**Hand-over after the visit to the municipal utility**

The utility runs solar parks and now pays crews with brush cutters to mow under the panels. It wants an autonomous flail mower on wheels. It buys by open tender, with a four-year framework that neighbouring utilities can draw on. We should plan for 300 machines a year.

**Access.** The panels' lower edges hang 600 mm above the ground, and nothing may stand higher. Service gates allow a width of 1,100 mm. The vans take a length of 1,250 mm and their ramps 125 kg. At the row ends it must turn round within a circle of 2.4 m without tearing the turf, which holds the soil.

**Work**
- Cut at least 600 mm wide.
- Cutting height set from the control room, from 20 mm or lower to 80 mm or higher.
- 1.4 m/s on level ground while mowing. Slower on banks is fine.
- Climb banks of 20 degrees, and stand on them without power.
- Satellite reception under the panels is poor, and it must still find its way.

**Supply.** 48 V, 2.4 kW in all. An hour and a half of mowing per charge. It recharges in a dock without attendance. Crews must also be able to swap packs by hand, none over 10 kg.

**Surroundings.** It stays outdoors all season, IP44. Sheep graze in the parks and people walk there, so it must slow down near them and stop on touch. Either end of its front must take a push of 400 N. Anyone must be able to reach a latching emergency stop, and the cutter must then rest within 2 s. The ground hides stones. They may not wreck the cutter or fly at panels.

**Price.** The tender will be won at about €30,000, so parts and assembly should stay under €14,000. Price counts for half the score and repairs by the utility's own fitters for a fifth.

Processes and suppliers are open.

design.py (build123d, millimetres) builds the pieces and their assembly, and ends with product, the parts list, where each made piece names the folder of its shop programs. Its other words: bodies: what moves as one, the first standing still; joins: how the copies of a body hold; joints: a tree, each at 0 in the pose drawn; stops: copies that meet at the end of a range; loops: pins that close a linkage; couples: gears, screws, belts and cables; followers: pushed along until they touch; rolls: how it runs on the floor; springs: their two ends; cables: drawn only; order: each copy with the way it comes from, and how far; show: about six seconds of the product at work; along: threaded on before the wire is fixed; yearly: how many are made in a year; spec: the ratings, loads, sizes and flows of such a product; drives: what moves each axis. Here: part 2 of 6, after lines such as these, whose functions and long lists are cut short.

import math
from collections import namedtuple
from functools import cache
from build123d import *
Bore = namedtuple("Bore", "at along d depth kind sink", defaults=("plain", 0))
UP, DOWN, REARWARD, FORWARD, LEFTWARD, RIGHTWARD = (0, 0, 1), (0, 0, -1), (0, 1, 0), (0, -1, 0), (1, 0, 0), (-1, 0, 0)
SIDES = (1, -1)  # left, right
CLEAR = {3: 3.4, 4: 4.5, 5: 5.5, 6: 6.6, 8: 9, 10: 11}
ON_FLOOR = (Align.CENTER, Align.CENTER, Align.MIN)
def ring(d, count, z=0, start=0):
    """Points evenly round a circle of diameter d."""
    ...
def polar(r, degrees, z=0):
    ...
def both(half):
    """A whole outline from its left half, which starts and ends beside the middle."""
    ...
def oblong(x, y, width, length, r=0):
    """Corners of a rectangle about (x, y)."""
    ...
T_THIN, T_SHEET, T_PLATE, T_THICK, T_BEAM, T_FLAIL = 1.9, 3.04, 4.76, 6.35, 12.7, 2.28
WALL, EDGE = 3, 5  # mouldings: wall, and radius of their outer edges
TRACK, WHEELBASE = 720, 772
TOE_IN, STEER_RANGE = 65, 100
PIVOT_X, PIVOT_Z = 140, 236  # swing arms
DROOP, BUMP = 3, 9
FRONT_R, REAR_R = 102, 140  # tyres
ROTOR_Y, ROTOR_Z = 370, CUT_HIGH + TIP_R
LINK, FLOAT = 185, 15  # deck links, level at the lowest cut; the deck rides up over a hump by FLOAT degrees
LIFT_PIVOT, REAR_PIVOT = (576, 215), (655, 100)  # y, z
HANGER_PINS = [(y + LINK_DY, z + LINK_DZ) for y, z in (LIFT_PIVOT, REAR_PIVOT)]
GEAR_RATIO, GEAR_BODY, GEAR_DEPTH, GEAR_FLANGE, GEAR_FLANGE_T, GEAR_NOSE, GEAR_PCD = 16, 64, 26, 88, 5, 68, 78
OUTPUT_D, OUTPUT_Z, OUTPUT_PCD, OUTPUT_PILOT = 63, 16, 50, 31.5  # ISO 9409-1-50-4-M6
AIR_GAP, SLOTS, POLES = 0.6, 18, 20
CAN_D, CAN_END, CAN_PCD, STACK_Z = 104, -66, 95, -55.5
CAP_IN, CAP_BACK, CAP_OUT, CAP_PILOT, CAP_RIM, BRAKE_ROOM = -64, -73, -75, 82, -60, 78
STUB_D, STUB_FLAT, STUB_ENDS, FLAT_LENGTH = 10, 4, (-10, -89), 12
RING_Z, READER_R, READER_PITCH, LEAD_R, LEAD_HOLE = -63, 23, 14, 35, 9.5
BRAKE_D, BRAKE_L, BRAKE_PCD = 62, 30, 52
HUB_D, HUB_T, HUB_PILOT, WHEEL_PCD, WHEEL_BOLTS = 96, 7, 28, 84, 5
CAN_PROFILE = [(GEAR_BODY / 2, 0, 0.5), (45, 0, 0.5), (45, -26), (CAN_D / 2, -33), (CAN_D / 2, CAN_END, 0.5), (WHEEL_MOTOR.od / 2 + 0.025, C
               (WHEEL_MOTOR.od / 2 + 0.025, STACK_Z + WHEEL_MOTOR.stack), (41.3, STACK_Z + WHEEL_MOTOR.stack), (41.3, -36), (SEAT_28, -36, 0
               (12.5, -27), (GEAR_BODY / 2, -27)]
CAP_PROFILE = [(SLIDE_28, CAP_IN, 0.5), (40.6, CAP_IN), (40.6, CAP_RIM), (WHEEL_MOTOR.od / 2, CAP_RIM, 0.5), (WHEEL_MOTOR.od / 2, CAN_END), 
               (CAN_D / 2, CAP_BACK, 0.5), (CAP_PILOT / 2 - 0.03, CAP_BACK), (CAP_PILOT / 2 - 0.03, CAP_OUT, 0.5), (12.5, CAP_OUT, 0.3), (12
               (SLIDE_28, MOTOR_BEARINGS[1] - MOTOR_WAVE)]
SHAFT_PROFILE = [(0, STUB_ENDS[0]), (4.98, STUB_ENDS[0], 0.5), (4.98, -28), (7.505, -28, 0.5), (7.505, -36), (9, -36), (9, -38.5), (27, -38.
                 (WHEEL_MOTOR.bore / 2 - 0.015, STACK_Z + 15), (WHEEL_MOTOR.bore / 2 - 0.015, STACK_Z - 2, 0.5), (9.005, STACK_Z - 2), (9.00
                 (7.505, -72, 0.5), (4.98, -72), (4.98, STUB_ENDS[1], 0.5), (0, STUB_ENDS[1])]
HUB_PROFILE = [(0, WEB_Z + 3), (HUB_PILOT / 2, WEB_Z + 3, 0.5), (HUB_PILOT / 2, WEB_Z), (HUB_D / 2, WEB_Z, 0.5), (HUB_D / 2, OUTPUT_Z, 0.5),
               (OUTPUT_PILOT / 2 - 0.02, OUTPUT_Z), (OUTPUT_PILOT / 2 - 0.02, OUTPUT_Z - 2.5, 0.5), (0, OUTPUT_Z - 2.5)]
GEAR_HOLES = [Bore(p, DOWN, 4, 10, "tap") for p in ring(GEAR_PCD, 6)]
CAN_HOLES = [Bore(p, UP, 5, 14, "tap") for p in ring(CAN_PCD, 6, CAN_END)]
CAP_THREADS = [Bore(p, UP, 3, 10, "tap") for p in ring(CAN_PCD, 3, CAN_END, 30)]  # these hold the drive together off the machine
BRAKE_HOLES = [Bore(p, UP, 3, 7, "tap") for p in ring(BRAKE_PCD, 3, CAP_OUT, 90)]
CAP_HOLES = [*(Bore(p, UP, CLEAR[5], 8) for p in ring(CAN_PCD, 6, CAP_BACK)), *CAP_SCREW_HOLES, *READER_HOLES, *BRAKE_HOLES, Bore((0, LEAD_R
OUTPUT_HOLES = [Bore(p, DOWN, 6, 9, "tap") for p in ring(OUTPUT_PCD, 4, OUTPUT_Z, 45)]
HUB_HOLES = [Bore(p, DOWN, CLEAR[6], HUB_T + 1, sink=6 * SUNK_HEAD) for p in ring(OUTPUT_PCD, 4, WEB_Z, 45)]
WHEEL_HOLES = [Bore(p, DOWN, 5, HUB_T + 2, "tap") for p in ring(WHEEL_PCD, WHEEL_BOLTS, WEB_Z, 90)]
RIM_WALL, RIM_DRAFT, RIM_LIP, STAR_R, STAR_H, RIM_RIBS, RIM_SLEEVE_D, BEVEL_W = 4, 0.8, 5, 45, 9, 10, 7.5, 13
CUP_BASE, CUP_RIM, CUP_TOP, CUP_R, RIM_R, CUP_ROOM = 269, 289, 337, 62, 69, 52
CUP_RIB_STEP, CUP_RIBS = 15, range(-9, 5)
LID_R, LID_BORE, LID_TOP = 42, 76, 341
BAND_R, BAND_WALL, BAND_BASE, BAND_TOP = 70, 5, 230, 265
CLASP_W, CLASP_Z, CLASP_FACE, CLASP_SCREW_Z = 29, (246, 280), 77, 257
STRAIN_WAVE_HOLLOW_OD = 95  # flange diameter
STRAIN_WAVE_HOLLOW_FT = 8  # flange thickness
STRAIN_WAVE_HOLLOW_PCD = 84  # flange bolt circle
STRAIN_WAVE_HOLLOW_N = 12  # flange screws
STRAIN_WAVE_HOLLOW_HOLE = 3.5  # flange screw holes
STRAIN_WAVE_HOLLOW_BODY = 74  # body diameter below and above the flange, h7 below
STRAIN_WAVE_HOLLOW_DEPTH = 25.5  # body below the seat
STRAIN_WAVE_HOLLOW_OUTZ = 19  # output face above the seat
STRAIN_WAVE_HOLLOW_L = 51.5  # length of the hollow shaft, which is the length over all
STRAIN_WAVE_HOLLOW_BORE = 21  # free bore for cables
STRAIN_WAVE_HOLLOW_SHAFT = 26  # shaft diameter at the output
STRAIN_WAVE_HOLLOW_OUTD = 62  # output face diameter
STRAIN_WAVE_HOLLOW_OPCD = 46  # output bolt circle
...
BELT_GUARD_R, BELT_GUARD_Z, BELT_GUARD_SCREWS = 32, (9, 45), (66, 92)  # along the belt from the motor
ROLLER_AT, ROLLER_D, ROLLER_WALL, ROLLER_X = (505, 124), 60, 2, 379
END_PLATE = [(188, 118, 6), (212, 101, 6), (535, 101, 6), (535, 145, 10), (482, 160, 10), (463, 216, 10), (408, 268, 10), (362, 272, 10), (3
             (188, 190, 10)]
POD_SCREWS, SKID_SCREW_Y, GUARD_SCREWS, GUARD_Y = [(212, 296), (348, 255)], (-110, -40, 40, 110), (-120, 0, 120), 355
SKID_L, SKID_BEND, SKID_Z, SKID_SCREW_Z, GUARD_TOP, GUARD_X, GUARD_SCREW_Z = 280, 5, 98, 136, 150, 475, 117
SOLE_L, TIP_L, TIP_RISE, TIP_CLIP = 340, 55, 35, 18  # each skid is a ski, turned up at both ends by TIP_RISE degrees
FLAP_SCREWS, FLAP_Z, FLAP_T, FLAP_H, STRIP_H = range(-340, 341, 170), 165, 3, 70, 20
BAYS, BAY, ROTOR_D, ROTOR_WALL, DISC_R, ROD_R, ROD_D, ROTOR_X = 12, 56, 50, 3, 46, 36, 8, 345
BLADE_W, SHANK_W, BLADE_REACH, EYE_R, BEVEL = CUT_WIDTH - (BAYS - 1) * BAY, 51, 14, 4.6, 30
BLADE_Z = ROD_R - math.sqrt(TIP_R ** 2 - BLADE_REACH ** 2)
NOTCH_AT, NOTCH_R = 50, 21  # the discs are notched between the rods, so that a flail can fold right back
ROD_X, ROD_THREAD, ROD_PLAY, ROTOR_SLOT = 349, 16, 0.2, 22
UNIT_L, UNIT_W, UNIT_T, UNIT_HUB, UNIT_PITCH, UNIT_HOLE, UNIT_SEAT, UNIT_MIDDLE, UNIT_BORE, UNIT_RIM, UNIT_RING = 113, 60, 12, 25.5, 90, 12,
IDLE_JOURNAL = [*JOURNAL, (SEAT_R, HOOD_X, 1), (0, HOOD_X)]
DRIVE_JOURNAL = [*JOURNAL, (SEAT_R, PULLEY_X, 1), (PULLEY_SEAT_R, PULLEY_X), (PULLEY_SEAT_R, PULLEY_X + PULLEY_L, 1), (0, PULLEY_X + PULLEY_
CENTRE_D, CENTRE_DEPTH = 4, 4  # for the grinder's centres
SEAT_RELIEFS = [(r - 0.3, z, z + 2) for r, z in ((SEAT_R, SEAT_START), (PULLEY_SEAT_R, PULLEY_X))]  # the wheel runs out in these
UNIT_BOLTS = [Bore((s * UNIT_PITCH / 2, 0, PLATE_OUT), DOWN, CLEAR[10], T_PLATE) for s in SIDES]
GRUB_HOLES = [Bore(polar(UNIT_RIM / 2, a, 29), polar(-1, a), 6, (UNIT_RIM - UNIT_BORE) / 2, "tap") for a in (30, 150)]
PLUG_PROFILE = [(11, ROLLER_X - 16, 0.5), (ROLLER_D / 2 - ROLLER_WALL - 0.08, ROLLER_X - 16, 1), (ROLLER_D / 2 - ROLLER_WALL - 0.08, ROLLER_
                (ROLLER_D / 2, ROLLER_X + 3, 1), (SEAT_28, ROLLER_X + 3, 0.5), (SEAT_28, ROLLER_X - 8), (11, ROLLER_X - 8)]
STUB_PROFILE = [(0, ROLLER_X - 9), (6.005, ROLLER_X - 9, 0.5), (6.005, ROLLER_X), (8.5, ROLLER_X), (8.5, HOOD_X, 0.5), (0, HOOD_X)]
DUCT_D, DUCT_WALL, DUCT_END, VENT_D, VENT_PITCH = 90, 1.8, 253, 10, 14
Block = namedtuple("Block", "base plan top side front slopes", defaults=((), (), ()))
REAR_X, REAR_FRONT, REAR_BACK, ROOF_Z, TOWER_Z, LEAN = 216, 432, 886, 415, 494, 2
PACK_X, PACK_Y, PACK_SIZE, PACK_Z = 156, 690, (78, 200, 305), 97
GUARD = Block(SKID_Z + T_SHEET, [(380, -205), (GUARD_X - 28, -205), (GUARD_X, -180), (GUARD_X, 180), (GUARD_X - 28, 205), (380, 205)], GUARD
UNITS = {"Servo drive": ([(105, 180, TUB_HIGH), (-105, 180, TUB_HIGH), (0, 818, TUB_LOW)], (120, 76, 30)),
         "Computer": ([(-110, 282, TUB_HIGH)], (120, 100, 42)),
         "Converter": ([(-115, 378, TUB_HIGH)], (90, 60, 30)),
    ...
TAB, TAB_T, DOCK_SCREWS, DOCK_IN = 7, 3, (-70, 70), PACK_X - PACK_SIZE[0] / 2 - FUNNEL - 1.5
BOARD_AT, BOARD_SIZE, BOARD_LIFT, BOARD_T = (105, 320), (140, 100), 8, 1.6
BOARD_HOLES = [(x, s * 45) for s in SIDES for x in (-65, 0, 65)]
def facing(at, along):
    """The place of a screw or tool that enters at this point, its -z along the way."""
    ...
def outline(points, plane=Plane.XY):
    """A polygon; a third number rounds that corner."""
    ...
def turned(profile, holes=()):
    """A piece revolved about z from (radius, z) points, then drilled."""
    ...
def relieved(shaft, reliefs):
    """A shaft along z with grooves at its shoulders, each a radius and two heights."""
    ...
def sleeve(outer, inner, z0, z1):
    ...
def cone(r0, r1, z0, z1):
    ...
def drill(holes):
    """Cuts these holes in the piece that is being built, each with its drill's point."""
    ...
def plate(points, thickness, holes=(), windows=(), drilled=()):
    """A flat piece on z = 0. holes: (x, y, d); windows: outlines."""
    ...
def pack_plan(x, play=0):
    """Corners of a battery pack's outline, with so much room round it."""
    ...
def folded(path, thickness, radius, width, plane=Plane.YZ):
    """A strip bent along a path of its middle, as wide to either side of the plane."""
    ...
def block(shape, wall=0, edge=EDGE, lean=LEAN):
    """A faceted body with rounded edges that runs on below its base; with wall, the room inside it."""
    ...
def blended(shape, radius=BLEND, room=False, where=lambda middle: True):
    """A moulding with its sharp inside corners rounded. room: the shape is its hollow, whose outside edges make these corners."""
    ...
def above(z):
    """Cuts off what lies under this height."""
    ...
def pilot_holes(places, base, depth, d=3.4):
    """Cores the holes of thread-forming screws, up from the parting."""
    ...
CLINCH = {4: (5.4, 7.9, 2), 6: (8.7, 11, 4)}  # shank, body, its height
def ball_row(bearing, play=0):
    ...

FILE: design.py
def make_stator(motor):
    with BuildPart() as stack:
        add(sleeve(motor.od, motor.gap_d, 0, motor.stack))
        with PolarLocations(motor.gap_d / 2, SLOTS):
            Box(2.4, 1.2, motor.stack, align=ON_FLOOR, mode=Mode.SUBTRACT)
    return stack.part


def make_windings(motor):
    tall, outer, inner = (motor.length - motor.stack) / 2, motor.od / 2 - motor.rim, motor.gap_d / 2 + 1.3
    with BuildPart() as windings:
        for root, tip in ((0, -tall), (motor.stack, motor.stack + tall)):
            add(turned([(inner, root), (outer, root), (outer, tip, 1.5), (inner, tip, 1.5)]))
    return windings.part


def make_magnet_ring(motor):
    outer = motor.gap_d / 2 - AIR_GAP
    with BuildPart() as rotor:
        add(turned([(motor.bore / 2, -2, 0.3), (outer, -2), (outer, motor.stack + 2), (motor.bore / 2, motor.stack + 2, 0.3)]))
        with PolarLocations(outer, POLES):
            Box(4, 0.5, 3 * motor.stack, mode=Mode.SUBTRACT)
    return rotor.part


def d_bore(z0, z1):
    """The room for a motor shaft's flatted end."""
    with BuildPart() as room:
        add(cone(STUB_D / 2, STUB_D / 2, z0, z1))
        split(bisect_by=Plane.YZ.offset(STUB_FLAT + 0.03), keep=Keep.BOTTOM)
    return room.part


# ======== wheel drives: four alike, each with a brake

def make_motor_housing():
    return turned(CAN_PROFILE, GEAR_HOLES + CAN_HOLES + CAP_THREADS)


def make_end_cap():
    return turned(CAP_PROFILE, CAP_HOLES)


def make_motor_shaft():
    with BuildPart() as shaft:
        add(turned(SHAFT_PROFILE))
        with Locations(*((STUB_FLAT + 2, 0, z) for z in STUB_ENDS)):  # flats for the reducer and the brake
            Box(4, STUB_D, 2 * FLAT_LENGTH, mode=Mode.SUBTRACT)
    return shaft.part


def make_wheel_hub():
    return turned(HUB_PROFILE, HUB_HOLES + WHEEL_HOLES)


def make_reducer_housing():
    return turned([(10.3, -GEAR_DEPTH), (GEAR_BODY / 2 - 0.01, -GEAR_DEPTH, 1), (GEAR_BODY / 2 - 0.01, 0), (GEAR_FLANGE / 2, 0), (GEAR_FLANGE / 2, GEAR_FLANGE_T, 0.5), (GEAR_NOSE / 2, GEAR_FLANGE_T),
                   (GEAR_NOSE / 2, OUTPUT_Z - 3), (OUTPUT_D / 2 + 0.1, OUTPUT_Z - 3), (OUTPUT_D / 2 + 0.1, 0), (10.3, 0)], [Bore((*h.at[:2], GEAR_FLANGE_T), DOWN, CLEAR[4], 5) for h in GEAR_HOLES])


def make_reducer_output():
    return turned([(0, 9), (10.4, 9), (10.4, 0.1), (OUTPUT_D / 2, 0.1), (OUTPUT_D / 2, OUTPUT_Z, 0.5), (OUTPUT_PILOT / 2, OUTPUT_Z, 0.5), (OUTPUT_PILOT / 2, OUTPUT_Z - 3),
                   (0, OUTPUT_Z - 3)], OUTPUT_HOLES)


def make_reducer_input():
    with BuildPart() as coupling:
        add(cone(10.2, 10.2, STUB_ENDS[0] - FLAT_LENGTH + 0.5, 8.5))
        add(d_bore(-GEAR_DEPTH, STUB_ENDS[0] + 1), mode=Mode.SUBTRACT)
    return coupling.part


READER_THREADS = [Bore((s * READER_PITCH / 2, 0, 0), UP, 3, 5.5, "tap") for s in SIDES]


def make_reader():
    """Sealed read head of a magnetic encoder, on z = 0."""
    with BuildPart() as head:
        Box(22, 12, 5.5, align=ON_FLOOR)
        with Locations(*(h.at for h in READER_THREADS)):
            Hole(1.5)
    return head.part


def make_brake_body():
    with BuildPart() as body:
        add(turned([(9.5, CAP_OUT), (BRAKE_D / 2, CAP_OUT), (BRAKE_D / 2, CAP_OUT - BRAKE_L, 1), (9.5, CAP_OUT - BRAKE_L)]))
        add(cone(22, 22, CAP_OUT - 9.1, CAP_OUT - 3.9), mode=Mode.SUBTRACT)  # room for the friction disc
        with Locations(*(h.at[:2] for h in BRAKE_HOLES)):
            Hole(CLEAR[3] / 2, 200)
    return body.part


def make_brake_disc():
    with BuildPart() as disc:
        add(cone(21.5, 21.5, CAP_OUT - 9, CAP_OUT - 4))
        add(cone(9, 9, STUB_ENDS[1], CAP_OUT - 3))
        add(d_bore(STUB_ENDS[1], CAP_OUT), mode=Mode.SUBTRACT)
    return disc.part


def make_axle_tube():
    return turned(AXLE_PROFILE, AXLE_FOOT_HOLES + AXLE_HEAD_HOLES)


def barrel(wheel, z):
    """Radius of a rim's tyre seat at z."""
    return wheel.r + (wheel.face - z) * math.tan(math.radians(RIM_DRAFT))


def star(wall=0):
    """The five-lobed boss in the middle of a wheel, between its screws."""
    with BuildPart() as boss:
        add(cone(STAR_R - wall, STAR_R - wall - 1, -1, STAR_H - wall))
        with Locations(*(h.at[:2] for h in WHEEL_HOLES)):
            add(cone(7 + wall, 8 + wall, -1, STAR_H), mode=Mode.SUBTRACT)
    return boss.part


@cache
def rim_skin(wheel):
    lip, foot = barrel(wheel, wheel.back) + RIM_LIP, wheel.back - WALL
    with BuildPart() as skin:
        add(blended(turned([(0, foot), (lip, foot), (lip, wheel.back), (lip - RIM_LIP, wheel.back), (wheel.r, wheel.face, 1.5), (wheel.r - BEVEL_W, wheel.face + wheel.bevel),
                            (wheel.dish[1], wheel.face + wheel.bevel), (wheel.dish[0], RIM_WALL), (0, RIM_WALL)]), RIM_WALL / 2))
        add(star())
    return skin.part


def make_rim(wheel):
    foot, under, inner = wheel.back - WALL, wheel.face - RIM_WALL, wheel.r - RIM_WALL
    with BuildPart() as room:
        add(blended(turned([(0, foot), (barrel(wheel, foot) - RIM_WALL, foot), (inner, under), (wheel.r - BEVEL_W, under + wheel.bevel),
                            (wheel.dish[1] + RIM_WALL / 2, under + wheel.bevel), (wheel.dish[0] + RIM_WALL / 2, 0), (0, 0)]), RIM_WALL / 2, room=True, where=lambda p: p.Z > 0))
        add(star(RIM_WALL))
        with BuildSketch(Plane.XY.offset(wheel.face)):  # ribs from the hub's seat to the barrel
            with PolarLocations((wheel.r + CAN_D / 2 + 3) / 2, RIM_RIBS):
                Rectangle(wheel.r - CAN_D / 2 - 3, 3)
        extrude(amount=-wheel.face - 14, taper=0.6, mode=Mode.SUBTRACT)
        add(sleeve(HUB_PILOT + 5, HUB_PILOT + 0.3, 0.5, STAR_H), mode=Mode.SUBTRACT)  # centres it on the hub
    with BuildPart() as rim:
        add(rim_skin(wheel))
        add(room.part, mode=Mode.SUBTRACT)
        with Locations(*(h.at[:2] for h in WHEEL_HOLES)):
            add(cone(RIM_SLEEVE_D / 2, RIM_SLEEVE_D / 2, -1, RIM_WALL + 1), mode=Mode.SUBTRACT)
    return rim.part


def make_tyre(wheel):
    """Solid rubber with two staggered rows of lugs."""
    front, crown = wheel.face - 2, wheel.tyre - wheel.lug_depth
    middle, half = (front + wheel.back) / 2, (front - wheel.back) / 2
    gap = 0.4 * 2 * math.pi * wheel.tyre / wheel.lugs
    with BuildPart() as tyre:
        add(turned([(barrel(wheel, wheel.back) + 0.03, wheel.back, 1.5), (crown - 5, wheel.back), (wheel.tyre, wheel.back + 12), (wheel.tyre, front - 12), (crown, front - 7), (crown - 6, front),
                    (barrel(wheel, front) + 0.03, front)]))
        for row in (0, 1):
            with BuildSketch(Plane.XY.offset(middle)):
                with PolarLocations(crown + wheel.lug_depth, wheel.lugs, start_angle=(row + 0.5) * 180 / wheel.lugs):
                    Trapezoid(gap + 6, 2 * wheel.lug_depth, 75, rotation=90)
            extrude(amount=half if row else -half, mode=Mode.SUBTRACT)
    return tyre.part


# ======== steering

def make_steering_housing():
    with BuildPart() as housing:
        add(turned(POT_PROFILE, WAVE_HOLES + POT_HOLES + STOP_HOLES + SENSE_HOLES))
        add(sleeve(2 * BAND_R, 2 * SEAL_R, SEAL_Z - SEAL_GROOVE / 2, SEAL_Z + SEAL_GROOVE / 2), mode=Mode.SUBTRACT)
    return housing.part


def make_steering_seal():
    with BuildPart() as seal:
        Torus(SEAL_R + SEAL_CORD / 2, SEAL_CORD / 2)
    return seal.part


def make_rotor_sleeve():
    return turned(SLEEVE_PROFILE, SLEEVE_HOLES)


def make_centring_ring():
    return turned(CENTRING_PROFILE)


def make_cable_tube():
    return relieved(turned(TUBE_PROFILE), [TUBE_RELIEF])


def make_steering_band():
    with BuildPart() as band:
        add(turned(BAND_PROFILE))
        with Locations((CLASP_SEAT + 5, 0, BAND_TOP)):  # seat of the clasp
            Box(10, 2 * CLASP_W, 2 * (BAND_TOP - CLASP_Z[0]), mode=Mode.SUBTRACT)
        drill(BAND_HOLES + LEG_SCREW_HOLES + CLASP_HOLES + DRAIN_HOLES + DUCT_HOLES)
    return band.part


CLASP_SCREW_HOLES = [Bore((h.at[1], CLASP_SCREW_Z, CLASP_FACE), DOWN, CLEAR[3], 10) for h in CLASP_HOLES]


def make_clasp():
    """The pointer on the turning band; it reaches over the cup's rim."""
    with BuildPart() as clasp:
        extrude(outline(oblong(0, sum(CLASP_Z) / 2, CLASP_W, CLASP_Z[1] - CLASP_Z[0], 3), Plane.XY.offset(CLASP_SEAT)), CLASP_FACE - CLASP_SEAT)
        with Locations((0, CLASP_Z[1], CLASP_SEAT)):
            Box(2 * CLASP_W, 2 * (CLASP_Z[1] - BAND_TOP), 10, mode=Mode.SUBTRACT)
        drill(CLASP_SCREW_HOLES)
    return clasp.part


def make_encoder_plate():
    with BuildPart() as disc:
        add(sleeve(84, TUBE_D + 3, 0, T_THIN))
        with Locations(*(h.at[:2] for h in SENSE_HOLES), *((READER_X, s * READER_PITCH / 2) for s in SIDES)):
            Hole(CLEAR[3] / 2)
        with Locations(MOTOR_LEAD):  # for the motor's leads
            Hole(5)
    return disc.part


def make_wheel_leg():
    """Carries the wheel drive under the band; the brake stands through it, and the lead climbs in a groove on its back."""
    with BuildPart() as leg:
        with BuildSketch(Plane.XY.offset(CAP_BACK)):
            Circle(LEG_R)
            Polygon(*both([(LEG_R - 4, 15), (LEG_TOP_W / 2, LEG_TOP)]), align=None)
            Circle(BRAKE_ROOM / 2, mode=Mode.SUBTRACT)
            with Locations((0, LEG_TOP)):  # the lead passes under the band
                SlotOverall(4 * LEAD_DROP, GROOVE_W, rotation=90, mode=Mode.SUBTRACT)
        extrude(amount=-LEG_T)
        add(cone(CAP_PILOT / 2, CAP_PILOT / 2, CAP_OUT - 0.5, CAP_BACK), mode=Mode.SUBTRACT)
        with Locations((0, LEG_TOP / 2, LEG_BACK)):
            Box(GROOVE_W, LEG_TOP, 2 * GROOVE_DEPTH, mode=Mode.SUBTRACT)
        with Locations(*ring(CAN_PCD, 6)):
            Hole(CLEAR[5] / 2, 200)
        drill(LEG_HOLES + LEG_COVER_HOLES)
    return leg.part


def ears(places, toward):
    """A moulded cover's screw ears, each reaching to the wall that lies toward a point."""
    with BuildPart() as lugs:
        for p, q in zip(places, toward):
            with BuildSketch():
                SlotCenterPoint(Vector(p) + (Vector(q) - Vector(p)).normalized() * 4, p, 9.5)
            extrude(amount=SHIELD_EAR, taper=2)
    return lugs.part


def leg_cover_body(wall):
    with BuildPart() as body:
        add(cone(BRAKE_ROOM / 2 + 0.5 + SHIELD_WALL - wall, BRAKE_ROOM / 2 + SHIELD_WALL - wall, 0, LEG_COVER_H - wall))
        fillet(body.edges().group_by(Axis.Z)[-1], 3 - wall)
        add(block(Block(0, oblong(0, LEG_TOP / 2 - 0.2, DUCT_W, LEG_TOP), LEG_COVER_H), wall, edge=3, lean=1.5))
        above(0)
    return body.part


LEG_COVER_SCREWS = [(-h.at[0], h.at[1]) for h in LEG_COVER_HOLES]


@cache
def leg_cover_skin():
    with BuildPart() as skin:
        add(leg_cover_body(0))
        add(ears(LEG_COVER_SCREWS, [(0, max(y, 0)) for x, y in LEG_COVER_SCREWS]))
    return skin.part


def make_leg_cover():
    """Closes the back of the leg over brake, plug and lead; z away from the leg."""
    with BuildPart() as cover:
        add(leg_cover_skin())
        add(leg_cover_body(SHIELD_WALL), mode=Mode.SUBTRACT)
        pilot_holes(LEG_COVER_SCREWS, 0, SHIELD_EAR, CLEAR[4])
        extrude(outline(both([(3, 0), (2.5, 3)]), Plane.XZ), LEG_R, mode=Mode.SUBTRACT)  # weep hole at its lowest point
    return cover.part


DUCT_SCREWS = [(h.at[0], -h.at[1]) for h in DUCT_HOLES]
DUCT = Block(0, oblong(-24, 0, 72, DUCT_W), DUCT_H)


@cache
def cable_guard_skin():
    with BuildPart() as skin:
        add(block(DUCT, edge=3))
        add(ears(DUCT_SCREWS, [(x, 0) for x, y in DUCT_SCREWS]))
        above(0)
    return skin.part


def make_cable_guard():
    """A trough under the band, between lead and tyre; open toward the leg. z downward."""
    with BuildPart() as guard:
        add(cable_guard_skin())
        add(block(DUCT, SHIELD_WALL, edge=3), mode=Mode.SUBTRACT)
        split(bisect_by=Plane((LEG_X + LEG_T / 2 + 0.2, 0, 0), z_dir=(1, 0, 0.012)), keep=Keep.TOP)
        pilot_holes(DUCT_SCREWS, 0, SHIELD_EAR, CLEAR[4])
    return guard.part


def make_wheel_plug():
    d, length = PLUG_SIZE
    return turned([(0, 0), (d / 2 - 1.5, 0), (d / 2 - 0.5, 12), (d / 2, 12), (d / 2, length - 12), (d / 2 - 0.5, length - 12), (d / 2 - 1.5, length), (0, length)])


def make_strain_wave_hollow_housing():
    up = (Align.CENTER, Align.CENTER, Align.MIN)
    with BuildPart() as case:
        with Locations((0, 0, -STRAIN_WAVE_HOLLOW_DEPTH)):
            Cylinder(STRAIN_WAVE_HOLLOW_BODY / 2, STRAIN_WAVE_HOLLOW_DEPTH + STRAIN_WAVE_HOLLOW_OUTZ - 1, align=up)
        chamfer(case.edges().filter_by(GeomType.CIRCLE), 0.8)
        Cylinder(STRAIN_WAVE_HOLLOW_OD / 2, STRAIN_WAVE_HOLLOW_FT, align=up)
        with Locations((0, 0, STRAIN_WAVE_HOLLOW_FT)):
            with PolarLocations(STRAIN_WAVE_HOLLOW_PCD / 2, STRAIN_WAVE_HOLLOW_N):
                Hole(STRAIN_WAVE_HOLLOW_HOLE / 2, STRAIN_WAVE_HOLLOW_FT)
        with BuildSketch(Plane.XY.offset(0.2 * STRAIN_WAVE_HOLLOW_DEPTH - STRAIN_WAVE_HOLLOW_DEPTH)):  # joint of the input cover
            Circle(STRAIN_WAVE_HOLLOW_BODY / 2 + 1)
            Circle(STRAIN_WAVE_HOLLOW_BODY / 2 - 0.4, mode=Mode.SUBTRACT)
        extrude(amount=0.5, mode=Mode.SUBTRACT)
        with Locations((0, 0, -STRAIN_WAVE_HOLLOW_DEPTH)):
            with PolarLocations(0.43 * STRAIN_WAVE_HOLLOW_BODY, 6, start_angle=30):  # sunk screws of the cover
                Cylinder(0.035 * STRAIN_WAVE_HOLLOW_BODY, 4, mode=Mode.SUBTRACT)
        with Locations((0, 0, 2)):  # the output turns in here, on its rollers
            Cylinder(STRAIN_WAVE_HOLLOW_OUTD / 2 + 0.45, STRAIN_WAVE_HOLLOW_OUTZ, align=up, mode=Mode.SUBTRACT)
        Hole(STRAIN_WAVE_HOLLOW_SHAFT / 2 + 0.45)
    return case.part


def make_strain_wave_hollow_output():
    with BuildPart() as disc:
        with Locations((0, 0, 2.3)):
            Cylinder(STRAIN_WAVE_HOLLOW_OUTD / 2, STRAIN_WAVE_HOLLOW_OUTZ - 2.3, align=(Align.CENTER, Align.CENTER, Align.MIN))
        chamfer(disc.edges().filter_by(GeomType.CIRCLE), 0.5)
        with Locations((0, 0, STRAIN_WAVE_HOLLOW_OUTZ)):
            with PolarLocations(STRAIN_WAVE_HOLLOW_OPCD / 2, STRAIN_WAVE_HOLLOW_ON):
                Hole(STRAIN_WAVE_HOLLOW_OM / 2, 1.5 * STRAIN_WAVE_HOLLOW_OM)
            Cylinder(STRAIN_WAVE_HOLLOW_SHAFT / 2 + 2.5, 2, mode=Mode.SUBTRACT)  # seat of the shaft's seal
        Hole(STRAIN_WAVE_HOLLOW_SHAFT / 2 + 0.45)
    return disc.part


def make_strain_wave_hollow_input_shaft():
    low, up = STRAIN_WAVE_HOLLOW_OUTZ + 1 - STRAIN_WAVE_HOLLOW_L, (Align.CENTER, Align.CENTER, Align.MIN)
    with BuildPart() as shaft:
        with Locations((0, 0, low)):
            Cylinder(STRAIN_WAVE_HOLLOW_SHAFT / 2, STRAIN_WAVE_HOLLOW_L, align=up)
            Cylinder(STRAIN_WAVE_HOLLOW_IND / 2, -STRAIN_WAVE_HOLLOW_DEPTH - 0.4 - low, align=up)
        with Locations((0, 0, low)):
            with PolarLocations(STRAIN_WAVE_HOLLOW_IPCD / 2, 6):
                Cylinder(STRAIN_WAVE_HOLLOW_IM / 2, 9, mode=Mode.SUBTRACT)
        Hole(STRAIN_WAVE_HOLLOW_BORE / 2)
        chamfer(shaft.faces().sort_by(Axis.Z)[-1].edges(), 0.5)
    return shaft.part


def make_cup_lid():
    return turned(LID_PROFILE)


# ======== swing arms and coil-overs

ARM_BASE = ARM_UNDER[1][1]
PAD_X, PAD_FACE = LOW_EYE[0] - TRACK / 2, SHOCK_Y - EYE_W / 2
ARM_BEAM = Block(ARM_BASE, oblong(-135, 0, 230, 2 * ARM_HALF), CUP_TOP, front=ARM_TOP)
ARM_STOCK = 2  # left under the cup, to be milled
ARM_CAST_UNDER = [*ARM_UNDER[:3], (-80, CUP_BASE - 25 * math.tan(math.radians(ARM_SLOPE))), (-72, CUP_BASE - ARM_STOCK), (90, CUP_BASE - ARM_STOCK), (90, 150), (-260, 150)]
ARM_COVER_HOLES = [Bore(tuple(UNDERSIDE.from_local_coords(p)), tuple(-UNDERSIDE.z_dir), 4, 9, "tap") for p in ARM_COVER_SCREWS]


def arm_pad_hole(side):
    return Bore((side * PAD_X, PAD_FACE - LOW_PIN_SINK, LOW_EYE[1]), FORWARD, 8, 15.5, "tap")


@cache
def arm_skin():
    """The left arm's outside, run down with draft."""
    flare = math.tan(math.radians(ARM_DRAFT))
    with BuildPart() as skin:
        add(turned([(0, ARM_BASE - 20), (RIM_R + (CUP_BASE - ARM_BASE + 20) * flare, ARM_BASE - 20), (RIM_R - 0.7, CUP_RIM), (CUP_R + 0.5, CUP_RIM + 4), (CUP_R - 1, CUP_TOP - 5),
                    (CUP_R - 7, CUP_TOP), (0, CUP_TOP)]))
        with Locations(*(polar(CUP_R - 1, k * CUP_RIB_STEP) for k in CUP_RIBS)):
            add(turned([(0, CUP_RIM - 2), (4.6, CUP_RIM - 2), (3, CUP_TOP - 11), (0, CUP_TOP - 7)]))
        add(block(ARM_BEAM, edge=4))
        add(block(Block(ARM_BASE, oblong(-101, 0, 162, 2 * LIP_HALF), CUP_TOP, front=ARM_LIP), edge=3))
        add(block(Block(ARM_BASE, oblong(ARM_PIVOT, 0, 2 * ROOT_R, ROOT_W + 7), PIVOT_Z + ROOT_R, front=[(ARM_PIVOT - ROOT_R, PIVOT_Z + 9), (ARM_PIVOT - 9, PIVOT_Z + ROOT_R),
                                                                                                    (ARM_PIVOT + 9, PIVOT_Z + ROOT_R), (ARM_PIVOT + ROOT_R, PIVOT_Z + 9)]), edge=3))
        add(block(Block(ARM_BASE, oblong(PAD_X, PAD_FACE - 9, 30, 30), LOW_EYE[1] + 12), edge=3))  # pad for the coil-over
        with Locations(Rot(0, 0, -TOE_IN - 19)):  # index ledge on the rim
            add(block(Block(ARM_BASE, oblong(RIM_R - 3, 0, 15, 28), CUP_BASE + 9), edge=2))
    return skin.part

def arm_casting():
    """The left arm as cast: a cup and a channel, both open below, with a solid root."""
    with BuildPart() as room:
        add(block(ARM_BEAM, ARM_WALL, edge=8))
        split(bisect_by=Plane.YZ.offset(ARM_PIVOT + ROOT_R + 3), keep=Keep.TOP)
        add(cone(RIM_R - 2, RIM_R - 3, ARM_BASE - 40, CUP_BASE + 16), mode=Mode.SUBTRACT)  # the rim runs all round
        with Locations(UNDERSIDE.location * Pos(ARM_FLOOR / 2, 0)):  # a floor from there to the cover
            Box(-ARM_FLOOR, 2 * ARM_HALF, 2 * ARM_WALL + 4, mode=Mode.SUBTRACT)
        add(turned([(0, ARM_BASE), (CUP_ROOM + 1, ARM_BASE), (CUP_ROOM, CUP_TOP - 6, 3), (0, CUP_TOP - 6)]))
    with BuildPart() as casting:
        add(arm_skin())
        add(room.part, mode=Mode.SUBTRACT)
        extrude(outline(ARM_CAST_UNDER, Plane.XZ), 100, both=True, mode=Mode.SUBTRACT)
    return casting.part


def make_arm(side):
    with BuildPart() as arm:
        add(arm_casting())
        add(cone(RIM_R + 3, RIM_R + 3, ARM_BASE, CUP_BASE), mode=Mode.SUBTRACT)
        with Locations((PAD_X, RIM_R, CLASP_Z[1] + 4)):  # the clasp passes under the pad
            Box(60, 20, 30, align=(Align.CENTER, Align.MIN, Align.MAX), mode=Mode.SUBTRACT)
        add(cone(POT_PILOT / 2, POT_PILOT / 2, CUP_BASE - 1, CUP_BASE + 4), mode=Mode.SUBTRACT)
        add(cone(LID_BORE / 2, LID_BORE / 2, CUP_TOP - 10, CUP_TOP + 1), mode=Mode.SUBTRACT)
        with Locations((PAD_X, PAD_FACE, LOW_EYE[1])):
            Box(60, 20, 120, align=(Align.CENTER, Align.MIN, Align.CENTER), mode=Mode.SUBTRACT)
        with Locations(*((ARM_PIVOT, s * (ROOT_W / 2 + 5), PIVOT_Z) for s in SIDES)):
            Box(60, 10, 80, mode=Mode.SUBTRACT)
        with Locations(Plane.XZ * Pos(ARM_PIVOT, PIVOT_Z)):
            Hole(BUSH_D / 2, ROOT_W)
        with Locations(facing((PAD_X, PAD_FACE, LOW_EYE[1]), FORWARD)):
            Hole(LOW_PIN_D / 2, LOW_PIN_SINK)
        drill([*CUP_HOLES, *ARM_COVER_HOLES, arm_pad_hole(1)])
        if side < 0:
            mirror(about=Plane.YZ, mode=Mode.REPLACE)
    return arm.part


def make_arm_cover():
    points = [*ARM_COVER, *((x, -y, *r) for x, y, *r in reversed(ARM_COVER))]
    return plate(points, T_THIN, [*((*p, CLEAR[4]) for p in ARM_COVER_SCREWS), (ARM_LEAD, 0, WIDE_GROMMET)])


def make_bush(bore, length):
    """Flanged polymer bush with a wall of 1 mm, its flange on z = 0."""
    return turned([(bore / 2 + 0.02, BUSH_FLANGE), (bore / 2 + 4, BUSH_FLANGE), (bore / 2 + 4, 0), (bore / 2 + 1, 0), (bore / 2 + 1, -length, 0.5), (bore / 2 + 0.02, -length)])


def shock_length(degrees):
    """Eye to eye, with the arm raised by so much."""
    x, z = LOW_EYE[0] - PIVOT_X, LOW_EYE[1] - PIVOT_Z
    dx, dz, _ = polar(math.hypot(x, z), math.degrees(math.atan2(z, x)) + degrees)
    return math.dist(TOP_EYE, (PIVOT_X + dx, PIVOT_Z + dz))


SHOCK_OUT, SHOCK_IN, PISTON = shock_length(-DROOP) - SHOCK_L, SHOCK_L - shock_length(BUMP), (105, 113)


def make_damper_body():
    """From the top eye along z: fork, cap, preload collar and tube."""
    with BuildPart() as body:
        with BuildSketch(Plane.XZ):
            with Locations((0, 9)):
                SlotOverall(44, 26, rotation=90)
        extrude(amount=FORK_W / 2 - 0.15, both=True)
        Box(30, BRACKET_T + 0.8, 38, mode=Mode.SUBTRACT)
        add(turned([(0, 20), (17, 20), (22, 28), (22, SPRING_START), (15, SPRING_START), (15, 140, 2), (0, 140)]))
        with BuildSketch(Plane.XY.offset(SPRING_START)):
            RegularPolygon(SPRING_D / 2, 8)
        extrude(amount=-8)
        add(cone(12.05, 12.05, PISTON[0] - SHOCK_IN, PISTON[1] + SHOCK_OUT), mode=Mode.SUBTRACT)
        add(cone(6.05, 6.05, PISTON[0], 141), mode=Mode.SUBTRACT)
        with Locations(Plane.XZ):
            Hole(4, FORK_W)
    return body.part


def make_damper_rod():
    seat, collar = SPRING_START + SPRING_L, SEAT_THREAD[0] / 2
    with BuildPart() as rod:
        add(turned([(0, PISTON[0]), (12, PISTON[0]), (12, PISTON[1]), (6, PISTON[1]), (6, seat - 8), (collar, seat - 8), (collar, seat + 8, 1), (6, seat + 8), (6, SHOCK_L - 8), (0, SHOCK_L - 8)]))
        with Locations(Plane.XZ * Pos(0, SHOCK_L)):
            Cylinder(10, 12)
            Cylinder(6.5, EYE_W - 0.3)
            Hole(5, EYE_W)
    return rod.part


def make_spring():
    return sleeve(SPRING_D, SPRING_D - 2 * SPRING_WIRE, 0, SPRING_L)


def make_spring_seat():
    return turned(SEAT_PROFILE)


BRACKET = [(86, DECK_Z), (86, BRACKET_FOOT, 3), (58, BRACKET_FOOT, 6), (58, 376, 20), (82, 420, 20), (124, 452, 8), (166, 428, 13), (185, 452, 13), (134, 481, 10), (92, 481, 10),
           (50, 452, 20), (16, 385, 20), (16, BRIDGE_TOP, 6)]
BRACKET_POCKETS = [[(150, 464, 3.5), (131, 474, 3.5), (122, 460, 3.5), (142, 449, 3.5)], [(121, 474, 3.5), (95, 474, 3.5), (68, 456, 3.5), (84, 431, 3.5), (113, 453, 3.5)],
                   [(60, 450, 3.5), (25, 384, 3.5), (25, 354, 3.5), (50, 354, 3.5), (50, 378, 3.5), (77, 425, 3.5)]]
BRACKET_EYES = [Bore((s * TOP_EYE[0], TOP_EYE[1], BRACKET_T), DOWN, 8, BRACKET_T + 1, "ream") for s in SIDES]
BRACKET_HOLES = [Bore((x, DECK_Z, BRACKET_T / 2), REARWARD, CLEAR[6], (BRACKET_FOOT if x else BRIDGE_TOP) - DECK_Z + 1) for x in BRACKET_SCREWS]


def make_shock_bracket():
    with BuildPart() as bracket:
        add(plate(both(BRACKET), BRACKET_T, drilled=BRACKET_EYES + BRACKET_HOLES))
        for s in SIDES:
            for pocket in BRACKET_POCKETS:
                extrude(outline([(s * x, z, r) for x, z, r in pocket], Plane.XY.offset(BRACKET_T)), -BRACKET_POCKET, mode=Mode.SUBTRACT)
    return bracket.part


# ======== frame: one welded tub with a nose

def unit_screws(name):
    places, size = UNITS[name]
    return [(x + s * (size[0] / 2 + TAB), y, z) for x, y, z in places for s in SIDES]


DOCK_POINTS = [(s * PACK_X, PACK_Y + y, TUB_LOW) for s in SIDES for y in DOCK_SCREWS]
BOARD_POINTS = [(BOARD_AT[0] + x, BOARD_AT[1] + y, TUB_HIGH) for x, y in BOARD_HOLES]
FLOOR_POINTS = [*(p for name in UNITS for p in unit_screws(name)), *DOCK_POINTS]
FLOOR_HOLES = [*(Bore(p, DOWN, CLINCH[4][0], T_SHEET + 1) for p in FLOOR_POINTS), *(Bore(p, DOWN, 3, T_SHEET + 1, "tap") for p in BOARD_POINTS)]
HALF_SHEET = T_SHEET / 2
TUB_PATH = [(TUB_FRONT + HALF_SHEET, TUB_TOP), (TUB_FRONT + HALF_SHEET, TUB_HIGH - HALF_SHEET), (TUB_STEP + HALF_SHEET, TUB_HIGH - HALF_SHEET), (TUB_STEP + HALF_SHEET, TUB_LOW - HALF_SHEET),
            (TUB_REAR - HALF_SHEET, TUB_LOW - HALF_SHEET), (TUB_REAR - HALF_SHEET, TUB_TOP)]
NOSE_PATH = both([(NOSE_X - T_PLATE / 2, TUB_TOP), (NOSE_X - T_PLATE / 2, NOSE_LOW + T_PLATE / 2)])
NOSE_START, NOSE_END, TUB_BEND, NOSE_BEND = NOSE_FRONT + T_THICK, TUB_FRONT - T_SHEET, 4, 6
LEAD_SLOT = oblong(*TUB_LEAD, 110, 26, 9)
NOSE_PLANE = Plane.XZ.offset(-(NOSE_END + NOSE_START) / 2)
SIDE_HOLES = [Bore((*LIFT_PIVOT, T_PLATE), DOWN, LIFT_BUSH_D, T_PLATE + 1, "ream")]
TOP_HOLES = [Bore((*p, T_PLATE), DOWN, 4, T_PLATE + 1, "tap") for p in PEDESTAL_SCREWS + FRONT_COVER_SCREWS]
CLINCH_HOLES = [Bore((x, SHOCK_Y, T_PLATE), DOWN, CLINCH[6][0], T_PLATE + 1) for x in BRACKET_SCREWS]
NOSE_PLATE_HOLES = [Bore((*p, T_THICK), DOWN, 6, T_THICK + 1, "tap") for p in BAR_SCREWS]


def make_tub_side():
    axle = [(WHEELBASE + x, REAR_R + y, CLEAR[6]) for x, y, _ in ring(CAN_PCD, 6)]
    return plate(TUB_SIDE, T_PLATE, [*axle, (WHEELBASE, REAR_R + 10, 56), (*DECK_LEAD, GROMMET_D), (*REAR_PIVOT, 8.4)], drilled=SIDE_HOLES)


def make_tub_floor():
    with BuildPart() as floor:
        add(folded(TUB_PATH, T_SHEET, TUB_BEND, 2 * TUB_IN))
        extrude(outline(LEAD_SLOT, Plane.XZ.offset(-TUB_FRONT)), -T_SHEET, mode=Mode.SUBTRACT)
        with Locations(facing(BREATHER_AT, FORWARD)):
            Hole(6.15, T_SHEET + 1)
        with Locations(facing(RELEASE_AT, FORWARD)):
            Hole(11.2, T_SHEET + 1)
        with Locations((*CUTTER_LEAD, TUB_HIGH)):
            Hole(GROMMET_D / 2, T_SHEET + 1)
        drill(FLOOR_HOLES)
    return floor.part


def make_cable_entry():
    """A split rubber plate that closes round the plugged leads and snaps into the tub's slot; z forward from the inner face."""
    with BuildPart() as entry:
        extrude(outline(LEAD_SLOT), 2 * T_SHEET)
        for z in (-1.5, 2 * T_SHEET):
            with BuildSketch(Plane.XY.offset(z)):
                add(outline(LEAD_SLOT))
                offset(amount=1.2)
            extrude(amount=1.5)
        for x, z, d in LANES.values():
            with Locations(*{(x, z), (-x, z)}):
                Hole(d / 2)
    return entry.part


def make_breather():
    return turned([(0, 7), (8.5, 7, 1.5), (8.5, 0), (6, 0), (6, -10), (0, -10)])


def make_top_plate():
    windows = [*(oblong(*w, 12) for w in TOP_OPENINGS), *([(x, PACK_Y + y, r) for x, y, r in pack_plan(s * PACK_X, 1)] for s in SIDES)]
    return plate(both(TOP_PLATE), T_PLATE, [(*p, 5) for p in REAR_COVER_SCREWS], windows, TOP_HOLES + CLINCH_HOLES)


NOSE_HOLES = [Bore((*p, NOSE_LOW), UP, 5, T_PLATE + 1, "tap") for p in NOSE_COVER_SCREWS]


def make_nose():
    with BuildPart() as nose:
        add(folded(NOSE_PATH, T_PLATE, NOSE_BEND, NOSE_END - NOSE_START, NOSE_PLANE))
        with Locations(Plane.YZ * Pos(NOSE_LEAD)):
            Hole(WIDE_GROMMET / 2, NOSE_X + 1)
        with Locations(Plane.YZ * Pos(LAMP_LEAD), Pos(*BUMPER_LEAD, NOSE_LOW)):
            Hole(GROMMET_D / 2, NOSE_X + 1)
        extrude(outline(oblong(*HAND_HOLE, 20), Plane.XY.offset(NOSE_LOW)), T_PLATE, mode=Mode.SUBTRACT)
        drill(NOSE_HOLES)
    return nose.part


def make_nose_cover():
    x, y, width, length = HAND_HOLE
    return plate(oblong(x, y, width + 32, length + 16, 8), T_SHEET, [(*p, CLEAR[5]) for p in NOSE_COVER_SCREWS])


def make_nose_gusset():
    """Stands under the top plate, and leads the front axle's moment into the tub's side; x from the nose."""
    length = math.dist(*GUSSET_ENDS)
    return plate([(0, TUB_TOP), (0, 240), (length, TUB_HIGH), (length, TUB_TOP)], T_THICK)


def make_nose_plate():
    return plate(both([(NOSE_X + 4, NOSE_LOW - 4, 10), (NOSE_X + 4, TUB_TOP)]), T_THICK, [(*BAR_LEAD, 24)], drilled=NOSE_PLATE_HOLES)


def make_nose_back():
    return plate(both([(NOSE_X + 4, NOSE_LOW - 4, 10), (NOSE_X + 4, TUB_TOP)]), T_SHEET, [(0, NOSE_LOW + 10, 6)], [LEAD_SLOT])  # with a drain


def make_arm_ear():
    return plate([(NOSE_X, 192), (EAR_X - 14, 206, 10), (EAR_X, 222, 10), (EAR_X, 290, 10), (NOSE_X, 316)], T_THICK, [(PIVOT_X, PIVOT_Z, PIN_D + 0.25)])


def make_anchor():
    """A fin in the corner of rear wall and top plate, which takes the actuator's pull."""
    (y, z), wall = ANCHOR, TUB_REAR - T_SHEET
    return plate([(wall, z - 80), (wall, TUB_TOP), (y + 16, TUB_TOP), (y - 9, z + 9, 8), (y - 9, z - 9, 8), (wall - 10, z - 80)], T_THICK, [(y, z, 6.35)])


# ======== deck lift

def make_lift_shaft():
    with BuildPart() as shaft:
        add(turned(LIFT_PROFILE))
        with Locations(*((0, 0, s * (DOG_X + 5)) for s in SIDES)), PolarLocations(LIFT_AF / 2 + 5, 4):  # squares for the dogs
            Box(10, LIFT_D, 10, mode=Mode.SUBTRACT)
        drill(LIFT_HOLES)
    return shaft.part


LINK_HOLES = [Bore((-LINK, 0, T_THICK), DOWN, 8, T_THICK + 1, "tap"), Bore((0, 0, T_THICK), DOWN, JOURNAL_D + 2, T_THICK + 1, "ream")]
CAM_HOLE = polar(CAM_THROW, CAM_SKEW)[:2]
CAM_SCREW = (CAM_AT + CAM_HOLE[0], CAM_Y + CAM_HOLE[1])
DOG_HOLES = [Bore((*CAM_SCREW, T_THICK), DOWN, 8, T_THICK + 1, "tap")]


def make_link(root, tail=0):
    with BuildPart() as link:
        with BuildSketch():
            Circle(root)
            with Locations((-LINK, 0)):
                Circle(11)
            Polygon((0, -root + 2), (0, root - 2), (-LINK, 9), (-LINK, -9), align=None)
            if tail:
                add(outline([(0, -root + 2), (tail, -TAIL_W / 2, 4), (tail, TAIL_W / 2, 4), (0, TAIL_W / 2)]))
        extrude(amount=T_THICK)
        drill(LINK_HOLES)
    return link.part


def make_lift_arm():
    """Turns on the shaft's journal. Its tail rests against the cam, and leaves it when the ground pushes the deck up."""
    return make_link(DOG_R, TAIL_L)


def make_rear_link():
    return make_link(16)


def make_lift_dog():
    """Sits on the shaft's square, and carries the cam."""
    tip = Vector(DOG_HOLES[0].at[:2])
    side = Vector(-tip.Y, tip.X).normalized()
    with BuildPart() as dog:
        with BuildSketch():
            Circle(DOG_R)
            with Locations(tip):
                Circle(12)
            Polygon(side * (2 - DOG_R), tip - side * 10, tip + side * 10, side * (DOG_R - 2), align=None)
            RectangleRounded(LIFT_AF + 0.2, LIFT_AF + 0.2, 1, mode=Mode.SUBTRACT)
        extrude(amount=T_THICK)
        drill(DOG_HOLES)
    return dog.part


CAM_HOLES = [Bore((*CAM_HOLE, CAM_T), DOWN, 8.4, CAM_T + 1)]


def make_lift_cam():
    """A hexagon with its hole off centre: the flat that is turned to the tail levels the deck, in steps of 1 to 2 mm."""
    with BuildPart() as cam:
        with BuildSketch():
            RegularPolygon(CAM_AF / 2, 6, major_radius=False)
        extrude(amount=CAM_T)
        drill(CAM_HOLES)
    return cam.part


def make_lift_bush():
    return turned(LIFT_BUSH_PROFILE)


def make_link_stud():
    return turned(STUD_PROFILE)


CRANK_HOLES = [Bore((-CRANK_HUB, 0, 0), LEFTWARD, 6, 2 * CRANK_HUB + 1)]


def make_crank():
    flank = math.degrees(math.acos((CRANK_HUB - 9) / CRANK_L))
    with BuildPart() as crank:
        with BuildSketch(Plane.XY.offset(-CRANK_W / 2)):
            Circle(CRANK_HUB)
            with Locations((CRANK_L, 0)):
                Circle(9)
            Polygon(*((x + p[0], p[1]) for x, p in ((0, polar(CRANK_HUB, -flank)), (CRANK_L, polar(9, -flank)), (CRANK_L, polar(9, flank)), (0, polar(CRANK_HUB, flank)))), align=None)
        extrude(amount=T_THICK)
        Cylinder(CRANK_HUB, CRANK_W)
        Hole(LIFT_D / 2 + 0.025)
        with Locations((CRANK_L, 0)):
            Hole(3.1)
        drill(CRANK_HOLES)
    return crank.part


def ram_eye(z, throat):
    """Cuts an actuator's slotted eye."""
    with Locations((0, 0, z)):
        Box(30, T_THICK + 0.6, 2 * throat, mode=Mode.SUBTRACT)
        with Locations(Plane.XZ):
            Hole(3.01, 20)


def make_ram_housing():
    """From its own pin along z: gearbox, tube, and the motor beside it."""
    with BuildPart() as housing:
        with BuildSketch(Plane.XY.offset(14)):
            with Locations((19, 0)):
                SlotCenterToCenter(38, 44)
        extrude(amount=30)
        add(cone(16.5, 16.5, 44, RAM_L - 22))
        with Locations((38, 0)):
            add(cone(19, 19, 44, 102))
        with Locations((0, 0, 3)):
            Box(18, 20, 24)
        ram_eye(0, 13)
        add(cone(10.05, 10.05, 46, RAM_L), mode=Mode.SUBTRACT)
        add(cone(12.05, 12.05, 46, 54 + RAM_STROKE), mode=Mode.SUBTRACT)
    return housing.part


def make_ram_rod():
    with BuildPart() as rod:
        add(turned([(0, 46), (12, 46), (12, 54), (10, 54), (10, RAM_L - 20), (0, RAM_L - 20)]))
        with Locations((0, 0, RAM_L - 6)):
            Box(16, 20, 30)
        ram_eye(RAM_L, 17)
    return rod.part


# ======== deck

HOOD_BEND = 3
MOTOR_HOLES = [Bore(p, DOWN, 6, 12, "tap") for p in ring(MOTOR_PCD, 4, 0, 45)]  # two on the belt's middle line and two beside it, all clear of its runs
BELT_SLOPE = math.degrees(math.atan2(ROTOR_Z - MOTOR_AT[1], ROTOR_Y - MOTOR_AT[0]))
END_PLATE_HOLES = [*(Bore((MOTOR_AT[0] + y, MOTOR_AT[1] + z, T_PLATE), DOWN, 4, T_PLATE + 1, "tap") for y, z, _ in (polar(r, BELT_SLOPE) for r in BELT_GUARD_SCREWS)),
                   *(Bore((GUARD_Y + y, SKID_SCREW_Z, T_PLATE), DOWN, 5, T_PLATE + 1, "tap") for y in SKID_SCREW_Y)]


def make_hood():
    with BuildPart() as hood:
        add(folded(HOOD, T_THIN, HOOD_BEND, 2 * HOOD_X))
        with Locations(*(Plane.XZ * Pos(x, FLAP_Z, -HOOD[0][0]) for x in FLAP_SCREWS)):
            Hole(CLEAR[5] / 2, 3)
    return hood.part


def make_end_plate():
    with BuildPart() as end:
        add(plate(END_PLATE, T_PLATE, [*((ROTOR_Y + h.at[0], ROTOR_Z, h.d) for h in UNIT_BOLTS), (*ROLLER_AT, CLEAR[6]), (*MOTOR_AT, MOTOR_PILOT + 7), *((*p, CLEAR[5]) for p in POD_SCREWS)],
                  drilled=END_PLATE_HOLES))
        with BuildSketch():
            with Locations((ROTOR_Y, ROTOR_Z - 50)):  # the rotor comes in from below, and its lowest rod draws out here
                SlotCenterToCenter(100, ROTOR_SLOT, rotation=90)
            with Locations(*((MOTOR_AT[0] + h.at[0], MOTOR_AT[1] + h.at[1]) for h in MOTOR_HOLES)):  # slots set the belt's tension
                SlotCenterToCenter(6, CLEAR[6], rotation=BELT_SLOPE)
        extrude(amount=T_PLATE, mode=Mode.SUBTRACT)
    return end.part


HANGER_HOLES = [Bore((*p, T_PLATE), DOWN, HANGER_PIN_D + 2, T_PLATE + 1, "ream") for p in HANGER_PINS]


def make_hanger():
    """Straddles the hood and takes two links."""
    (front_y, front_z), (rear_y, rear_z) = HANGER_PINS
    with BuildPart() as hanger:
        add(plate([(300, 225), (front_y - 10, front_z + 14, 14), (front_y + 12, front_z + 14, 14), (rear_y + 16, rear_z + 4, 14), (rear_y + 12, rear_z - 16, 14), (455, 168)], T_PLATE,
                  drilled=HANGER_HOLES))
        with BuildSketch():
            add(outline([(HOOD[0][0], 100), *((*p, HOOD_BEND + T_THIN / 2) for p in HOOD[1:-1]), HOOD[-1]]))
            offset(amount=T_THIN / 2)
        extrude(amount=T_PLATE, mode=Mode.SUBTRACT)
    return hanger.part


GUARD_LEAN = math.radians(LEAN)
GUARD_FACE = Plane((GUARD_X, 0, GUARD.base), REARWARD, (math.cos(GUARD_LEAN), 0, math.sin(GUARD_LEAN)))
GUARD_DRILLED = [Bore(tuple(GUARD_FACE.from_local_coords((y, GUARD_SCREW_Z - GUARD.base))), tuple(-GUARD_FACE.z_dir), CLEAR[5], WALL + 1) for y in GUARD_SCREWS]
SKID_HOLES = [Bore(tuple(Vector(h.at) + Vector(h.along) * WALL), h.along, 5, T_SHEET + 1, "tap") for h in GUARD_DRILLED]
SOLE_Z = SKID_Z + HALF_SHEET
SKID_PATH = [(PLATE_OUT + HALF_SHEET, SKID_SCREW_Z + 10), (PLATE_OUT + HALF_SHEET, SOLE_Z),
             *((GUARD_X - (WALL + HALF_SHEET) / math.cos(GUARD_LEAN) - (z - GUARD.base) * math.tan(GUARD_LEAN), z) for z in (SOLE_Z, GUARD_SCREW_Z + 9))]
SOLE_X = (SKID_PATH[1][0] + SKID_BEND + HALF_SHEET, SKID_PATH[2][0] - (SKID_BEND + HALF_SHEET) * math.tan(math.pi / 4 + GUARD_LEAN / 2))  # the flat between the upstands
SKI_PATH = both([(SOLE_L / 2, SOLE_Z), tuple(Vector(SOLE_L / 2, SOLE_Z) + polar(TIP_L, TIP_RISE))[:2]])


def make_skid():
    """A channel with a smooth sole: one upstand lies on the end plate, the other carries the guard."""
    with BuildPart() as skid:
        add(folded([*SKI_PATH[2:], *SKI_PATH[:2]], T_SHEET, SKID_BEND, SOLE_X[1] - SOLE_X[0], Plane.YZ.offset(sum(SOLE_X) / 2)))
        for s in SIDES:  # the tips follow the guard's corners
            tip = Plane((SOLE_X[1], s * SKI_PATH[1][0], SKI_PATH[1][1]), LEFTWARD, (0, -s * math.sin(math.radians(TIP_RISE)), math.cos(math.radians(TIP_RISE))))
            extrude(outline([(-TIP_CLIP, 0), (0, 0), (0, -2 * s * TIP_CLIP)], tip), T_SHEET, both=True, mode=Mode.SUBTRACT)
        add(folded(SKID_PATH, T_SHEET, SKID_BEND, SKID_L, Plane.XZ))
        with Locations(*(Plane.YZ * Pos(y, SKID_SCREW_Z, PLATE_OUT) for y in SKID_SCREW_Y)):
            Hole(CLEAR[5] / 2, 5)
        drill(SKID_HOLES)
    return skid.part


FLAP_OUTLINE = oblong(0, STRIP_H / 2 - FLAP_H / 2, 2 * HOOD_X - 16, FLAP_H, 3)


def make_flap():
    return plate(FLAP_OUTLINE, FLAP_T, [(x, 0, CLEAR[5]) for x in FLAP_SCREWS])


def make_flap_strip():
    return plate(oblong(0, 0, 2 * HOOD_X - 50, STRIP_H, 3), T_THIN, [(x, 0, CLEAR[5]) for x in FLAP_SCREWS])


def make_rotor_tube():
    return sleeve(ROTOR_D, ROTOR_D - 2 * ROTOR_WALL, -ROTOR_X, ROTOR_X)


def make_rotor_disc():
    with BuildPart() as disc:
        add(sleeve(2 * DISC_R, ROTOR_D + 0.3, -HALF_SHEET, HALF_SHEET))
        with PolarLocations(ROD_R, 4):
            Hole(ROD_D / 2 + 0.2)
        with PolarLocations(NOTCH_AT, 4, start_angle=45):
            Hole(NOTCH_R)
    return disc.part


def make_drive_journal():
    end = PULLEY_X + PULLEY_L
    with BuildPart() as journal:
        add(relieved(turned(DRIVE_JOURNAL, [Bore((0, 0, end), DOWN, CENTRE_D, CENTRE_DEPTH)]), SEAT_RELIEFS))
        with Locations((PULLEY_BORE / 2 + 1, 0, end)):  # flat for the pulley's set screw
            Box(4, PULLEY_BORE, 2 * FLAT_LENGTH, mode=Mode.SUBTRACT)
    return journal.part


def make_idle_journal():
    return relieved(turned(IDLE_JOURNAL, [Bore((0, 0, HOOD_X), DOWN, CENTRE_D, CENTRE_DEPTH)]), SEAT_RELIEFS[:1])


ROD_PROFILE = [(0, -ROD_X), (ROD_D / 2, -ROD_X, 0.8), (ROD_D / 2, ROD_X, 0.8), (0, ROD_X)]


def make_flail_rod():
    return turned(ROD_PROFILE)


FLAIL_CURL, FLAIL_BEND, FLAIL_NECK = 270, 5.5, -22


def make_flail():
    """An L-shaped knife with a rolled eye; the pin lies along x, the edge leads toward +y."""
    mid, blade = EYE_R + T_FLAIL / 2, BLADE_Z + T_FLAIL / 2
    with BuildPart() as flail:
        add(folded([(BLADE_REACH, blade), (-mid, blade), (-mid, 0)], T_FLAIL, FLAIL_BEND, BLADE_W))
        with Locations(*((s * (SHANK_W / 2 + 10), 0, FLAIL_NECK + 20) for s in SIDES)):
            Box(20, 30, 40, mode=Mode.SUBTRACT)
        revolve(outline(oblong(0, -mid, SHANK_W, T_FLAIL)), -Axis.X, FLAIL_CURL)
        run = (T_FLAIL + 1) / math.tan(math.radians(BEVEL))
        extrude(outline([(BLADE_REACH, BLADE_Z + 0.3), (BLADE_REACH, BLADE_Z + T_FLAIL + 1.3), (BLADE_REACH - run, BLADE_Z + T_FLAIL + 1.3)], Plane.YZ), BLADE_W, both=True, mode=Mode.SUBTRACT)
    return flail.part


def make_bearing_housing():
    end = (UNIT_L - UNIT_PITCH) / 2
    flank = math.degrees(math.acos((UNIT_W / 2 - end) / (UNIT_PITCH / 2)))
    (x0, y0, _), (x1, y1, _) = polar(UNIT_W / 2, flank), polar(end, flank)
    with BuildPart() as housing:
        with BuildSketch():
            Circle(UNIT_W / 2)
            with GridLocations(UNIT_PITCH, 0, 2, 1):
                Circle(end)
            Polygon(*both([(x0, -y0), (UNIT_PITCH / 2 + x1, -y1), (UNIT_PITCH / 2 + x1, y1), (x0, y0)]), align=None)
        extrude(amount=UNIT_T)
        add(cone(UNIT_W / 2 - 2, UNIT_W / 2 - 2.5, UNIT_T, UNIT_HUB))
        with Locations((0, 0, UNIT_MIDDLE)):
            Sphere(UNIT_SEAT / 2 + 0.03, mode=Mode.SUBTRACT)
        add(cone(26, 26, 0, 4), mode=Mode.SUBTRACT)
        with GridLocations(UNIT_PITCH, 0, 2, 1):
            Hole(UNIT_HOLE / 2)
    return housing.part


INSERT = (UNIT_BORE, UNIT_SEAT, 2 * UNIT_MIDDLE, UNIT_RIM)


def make_insert_outer_ring():
    with BuildPart() as outer:
        with Locations((0, 0, UNIT_MIDDLE)):
            Sphere(UNIT_SEAT / 2)
            Cylinder(UNIT_SEAT, 17, mode=Mode.INTERSECT)
        add(turned([(0, 0), (UNIT_RIM / 2 + 0.05, 0), *ball_row(INSERT, 0.05), (UNIT_RIM / 2 + 0.05, UNIT_HUB), (0, UNIT_HUB)]), mode=Mode.SUBTRACT)
    return outer.part


def make_insert_inner_ring():
    with BuildPart() as inner:
        add(turned([(UNIT_BORE / 2, UNIT_RING[0]), (UNIT_RIM / 2, UNIT_RING[0], 0.5), *ball_row(INSERT), (UNIT_RIM / 2, UNIT_RING[1], 0.5), (UNIT_BORE / 2, UNIT_RING[1])]))
        with Locations(*(facing(h.at, h.along) for h in GRUB_HOLES)):
            Hole(3, UNIT_RIM / 2 - 6)
    return inner.part


def make_roller_tube():
    return sleeve(ROLLER_D, ROLLER_D - 2 * ROLLER_WALL, -ROLLER_X, ROLLER_X)


def make_roller_plug():
    return turned(PLUG_PROFILE)


def make_roller_stub():
    with BuildPart() as stub:
        add(turned(STUB_PROFILE))
        Hole(3, 2 * HOOD_X)
    return stub.part


def make_cutter_motor():
    with BuildPart() as motor:
        add(turned([(9.1, 3), (MOTOR_PILOT / 2, 3), (MOTOR_PILOT / 2, 0), (MOTOR_D / 2, 0, 1), (MOTOR_D / 2, -16), (MOTOR_D / 2 - 2, -16), (MOTOR_D / 2 - 2, 14 - MOTOR_L), (MOTOR_D / 2, 14 - MOTOR_L),
                    (MOTOR_D / 2, -MOTOR_L, 3), (0, -MOTOR_L), (0, 8 - MOTOR_L), (9.1, 8 - MOTOR_L)], MOTOR_HOLES))
        with BuildSketch(Plane.XY.offset(TERMINAL_BOX[0])):  # terminal box
            with Locations(Rot(0, 0, math.degrees(math.atan2(POD_LEAD[1] - MOTOR_AT[1], POD_LEAD[0] - MOTOR_AT[0]))) * Pos(57, 0)):
                RectangleRounded(40, 32, 4)
        extrude(amount=TERMINAL_BOX[1] - TERMINAL_BOX[0])
    return motor.part


def make_air_duct():
    return sleeve(DUCT_D, DUCT_D - 2 * DUCT_WALL, DUCT_END - HOOD_X, 12 - MOTOR_L)
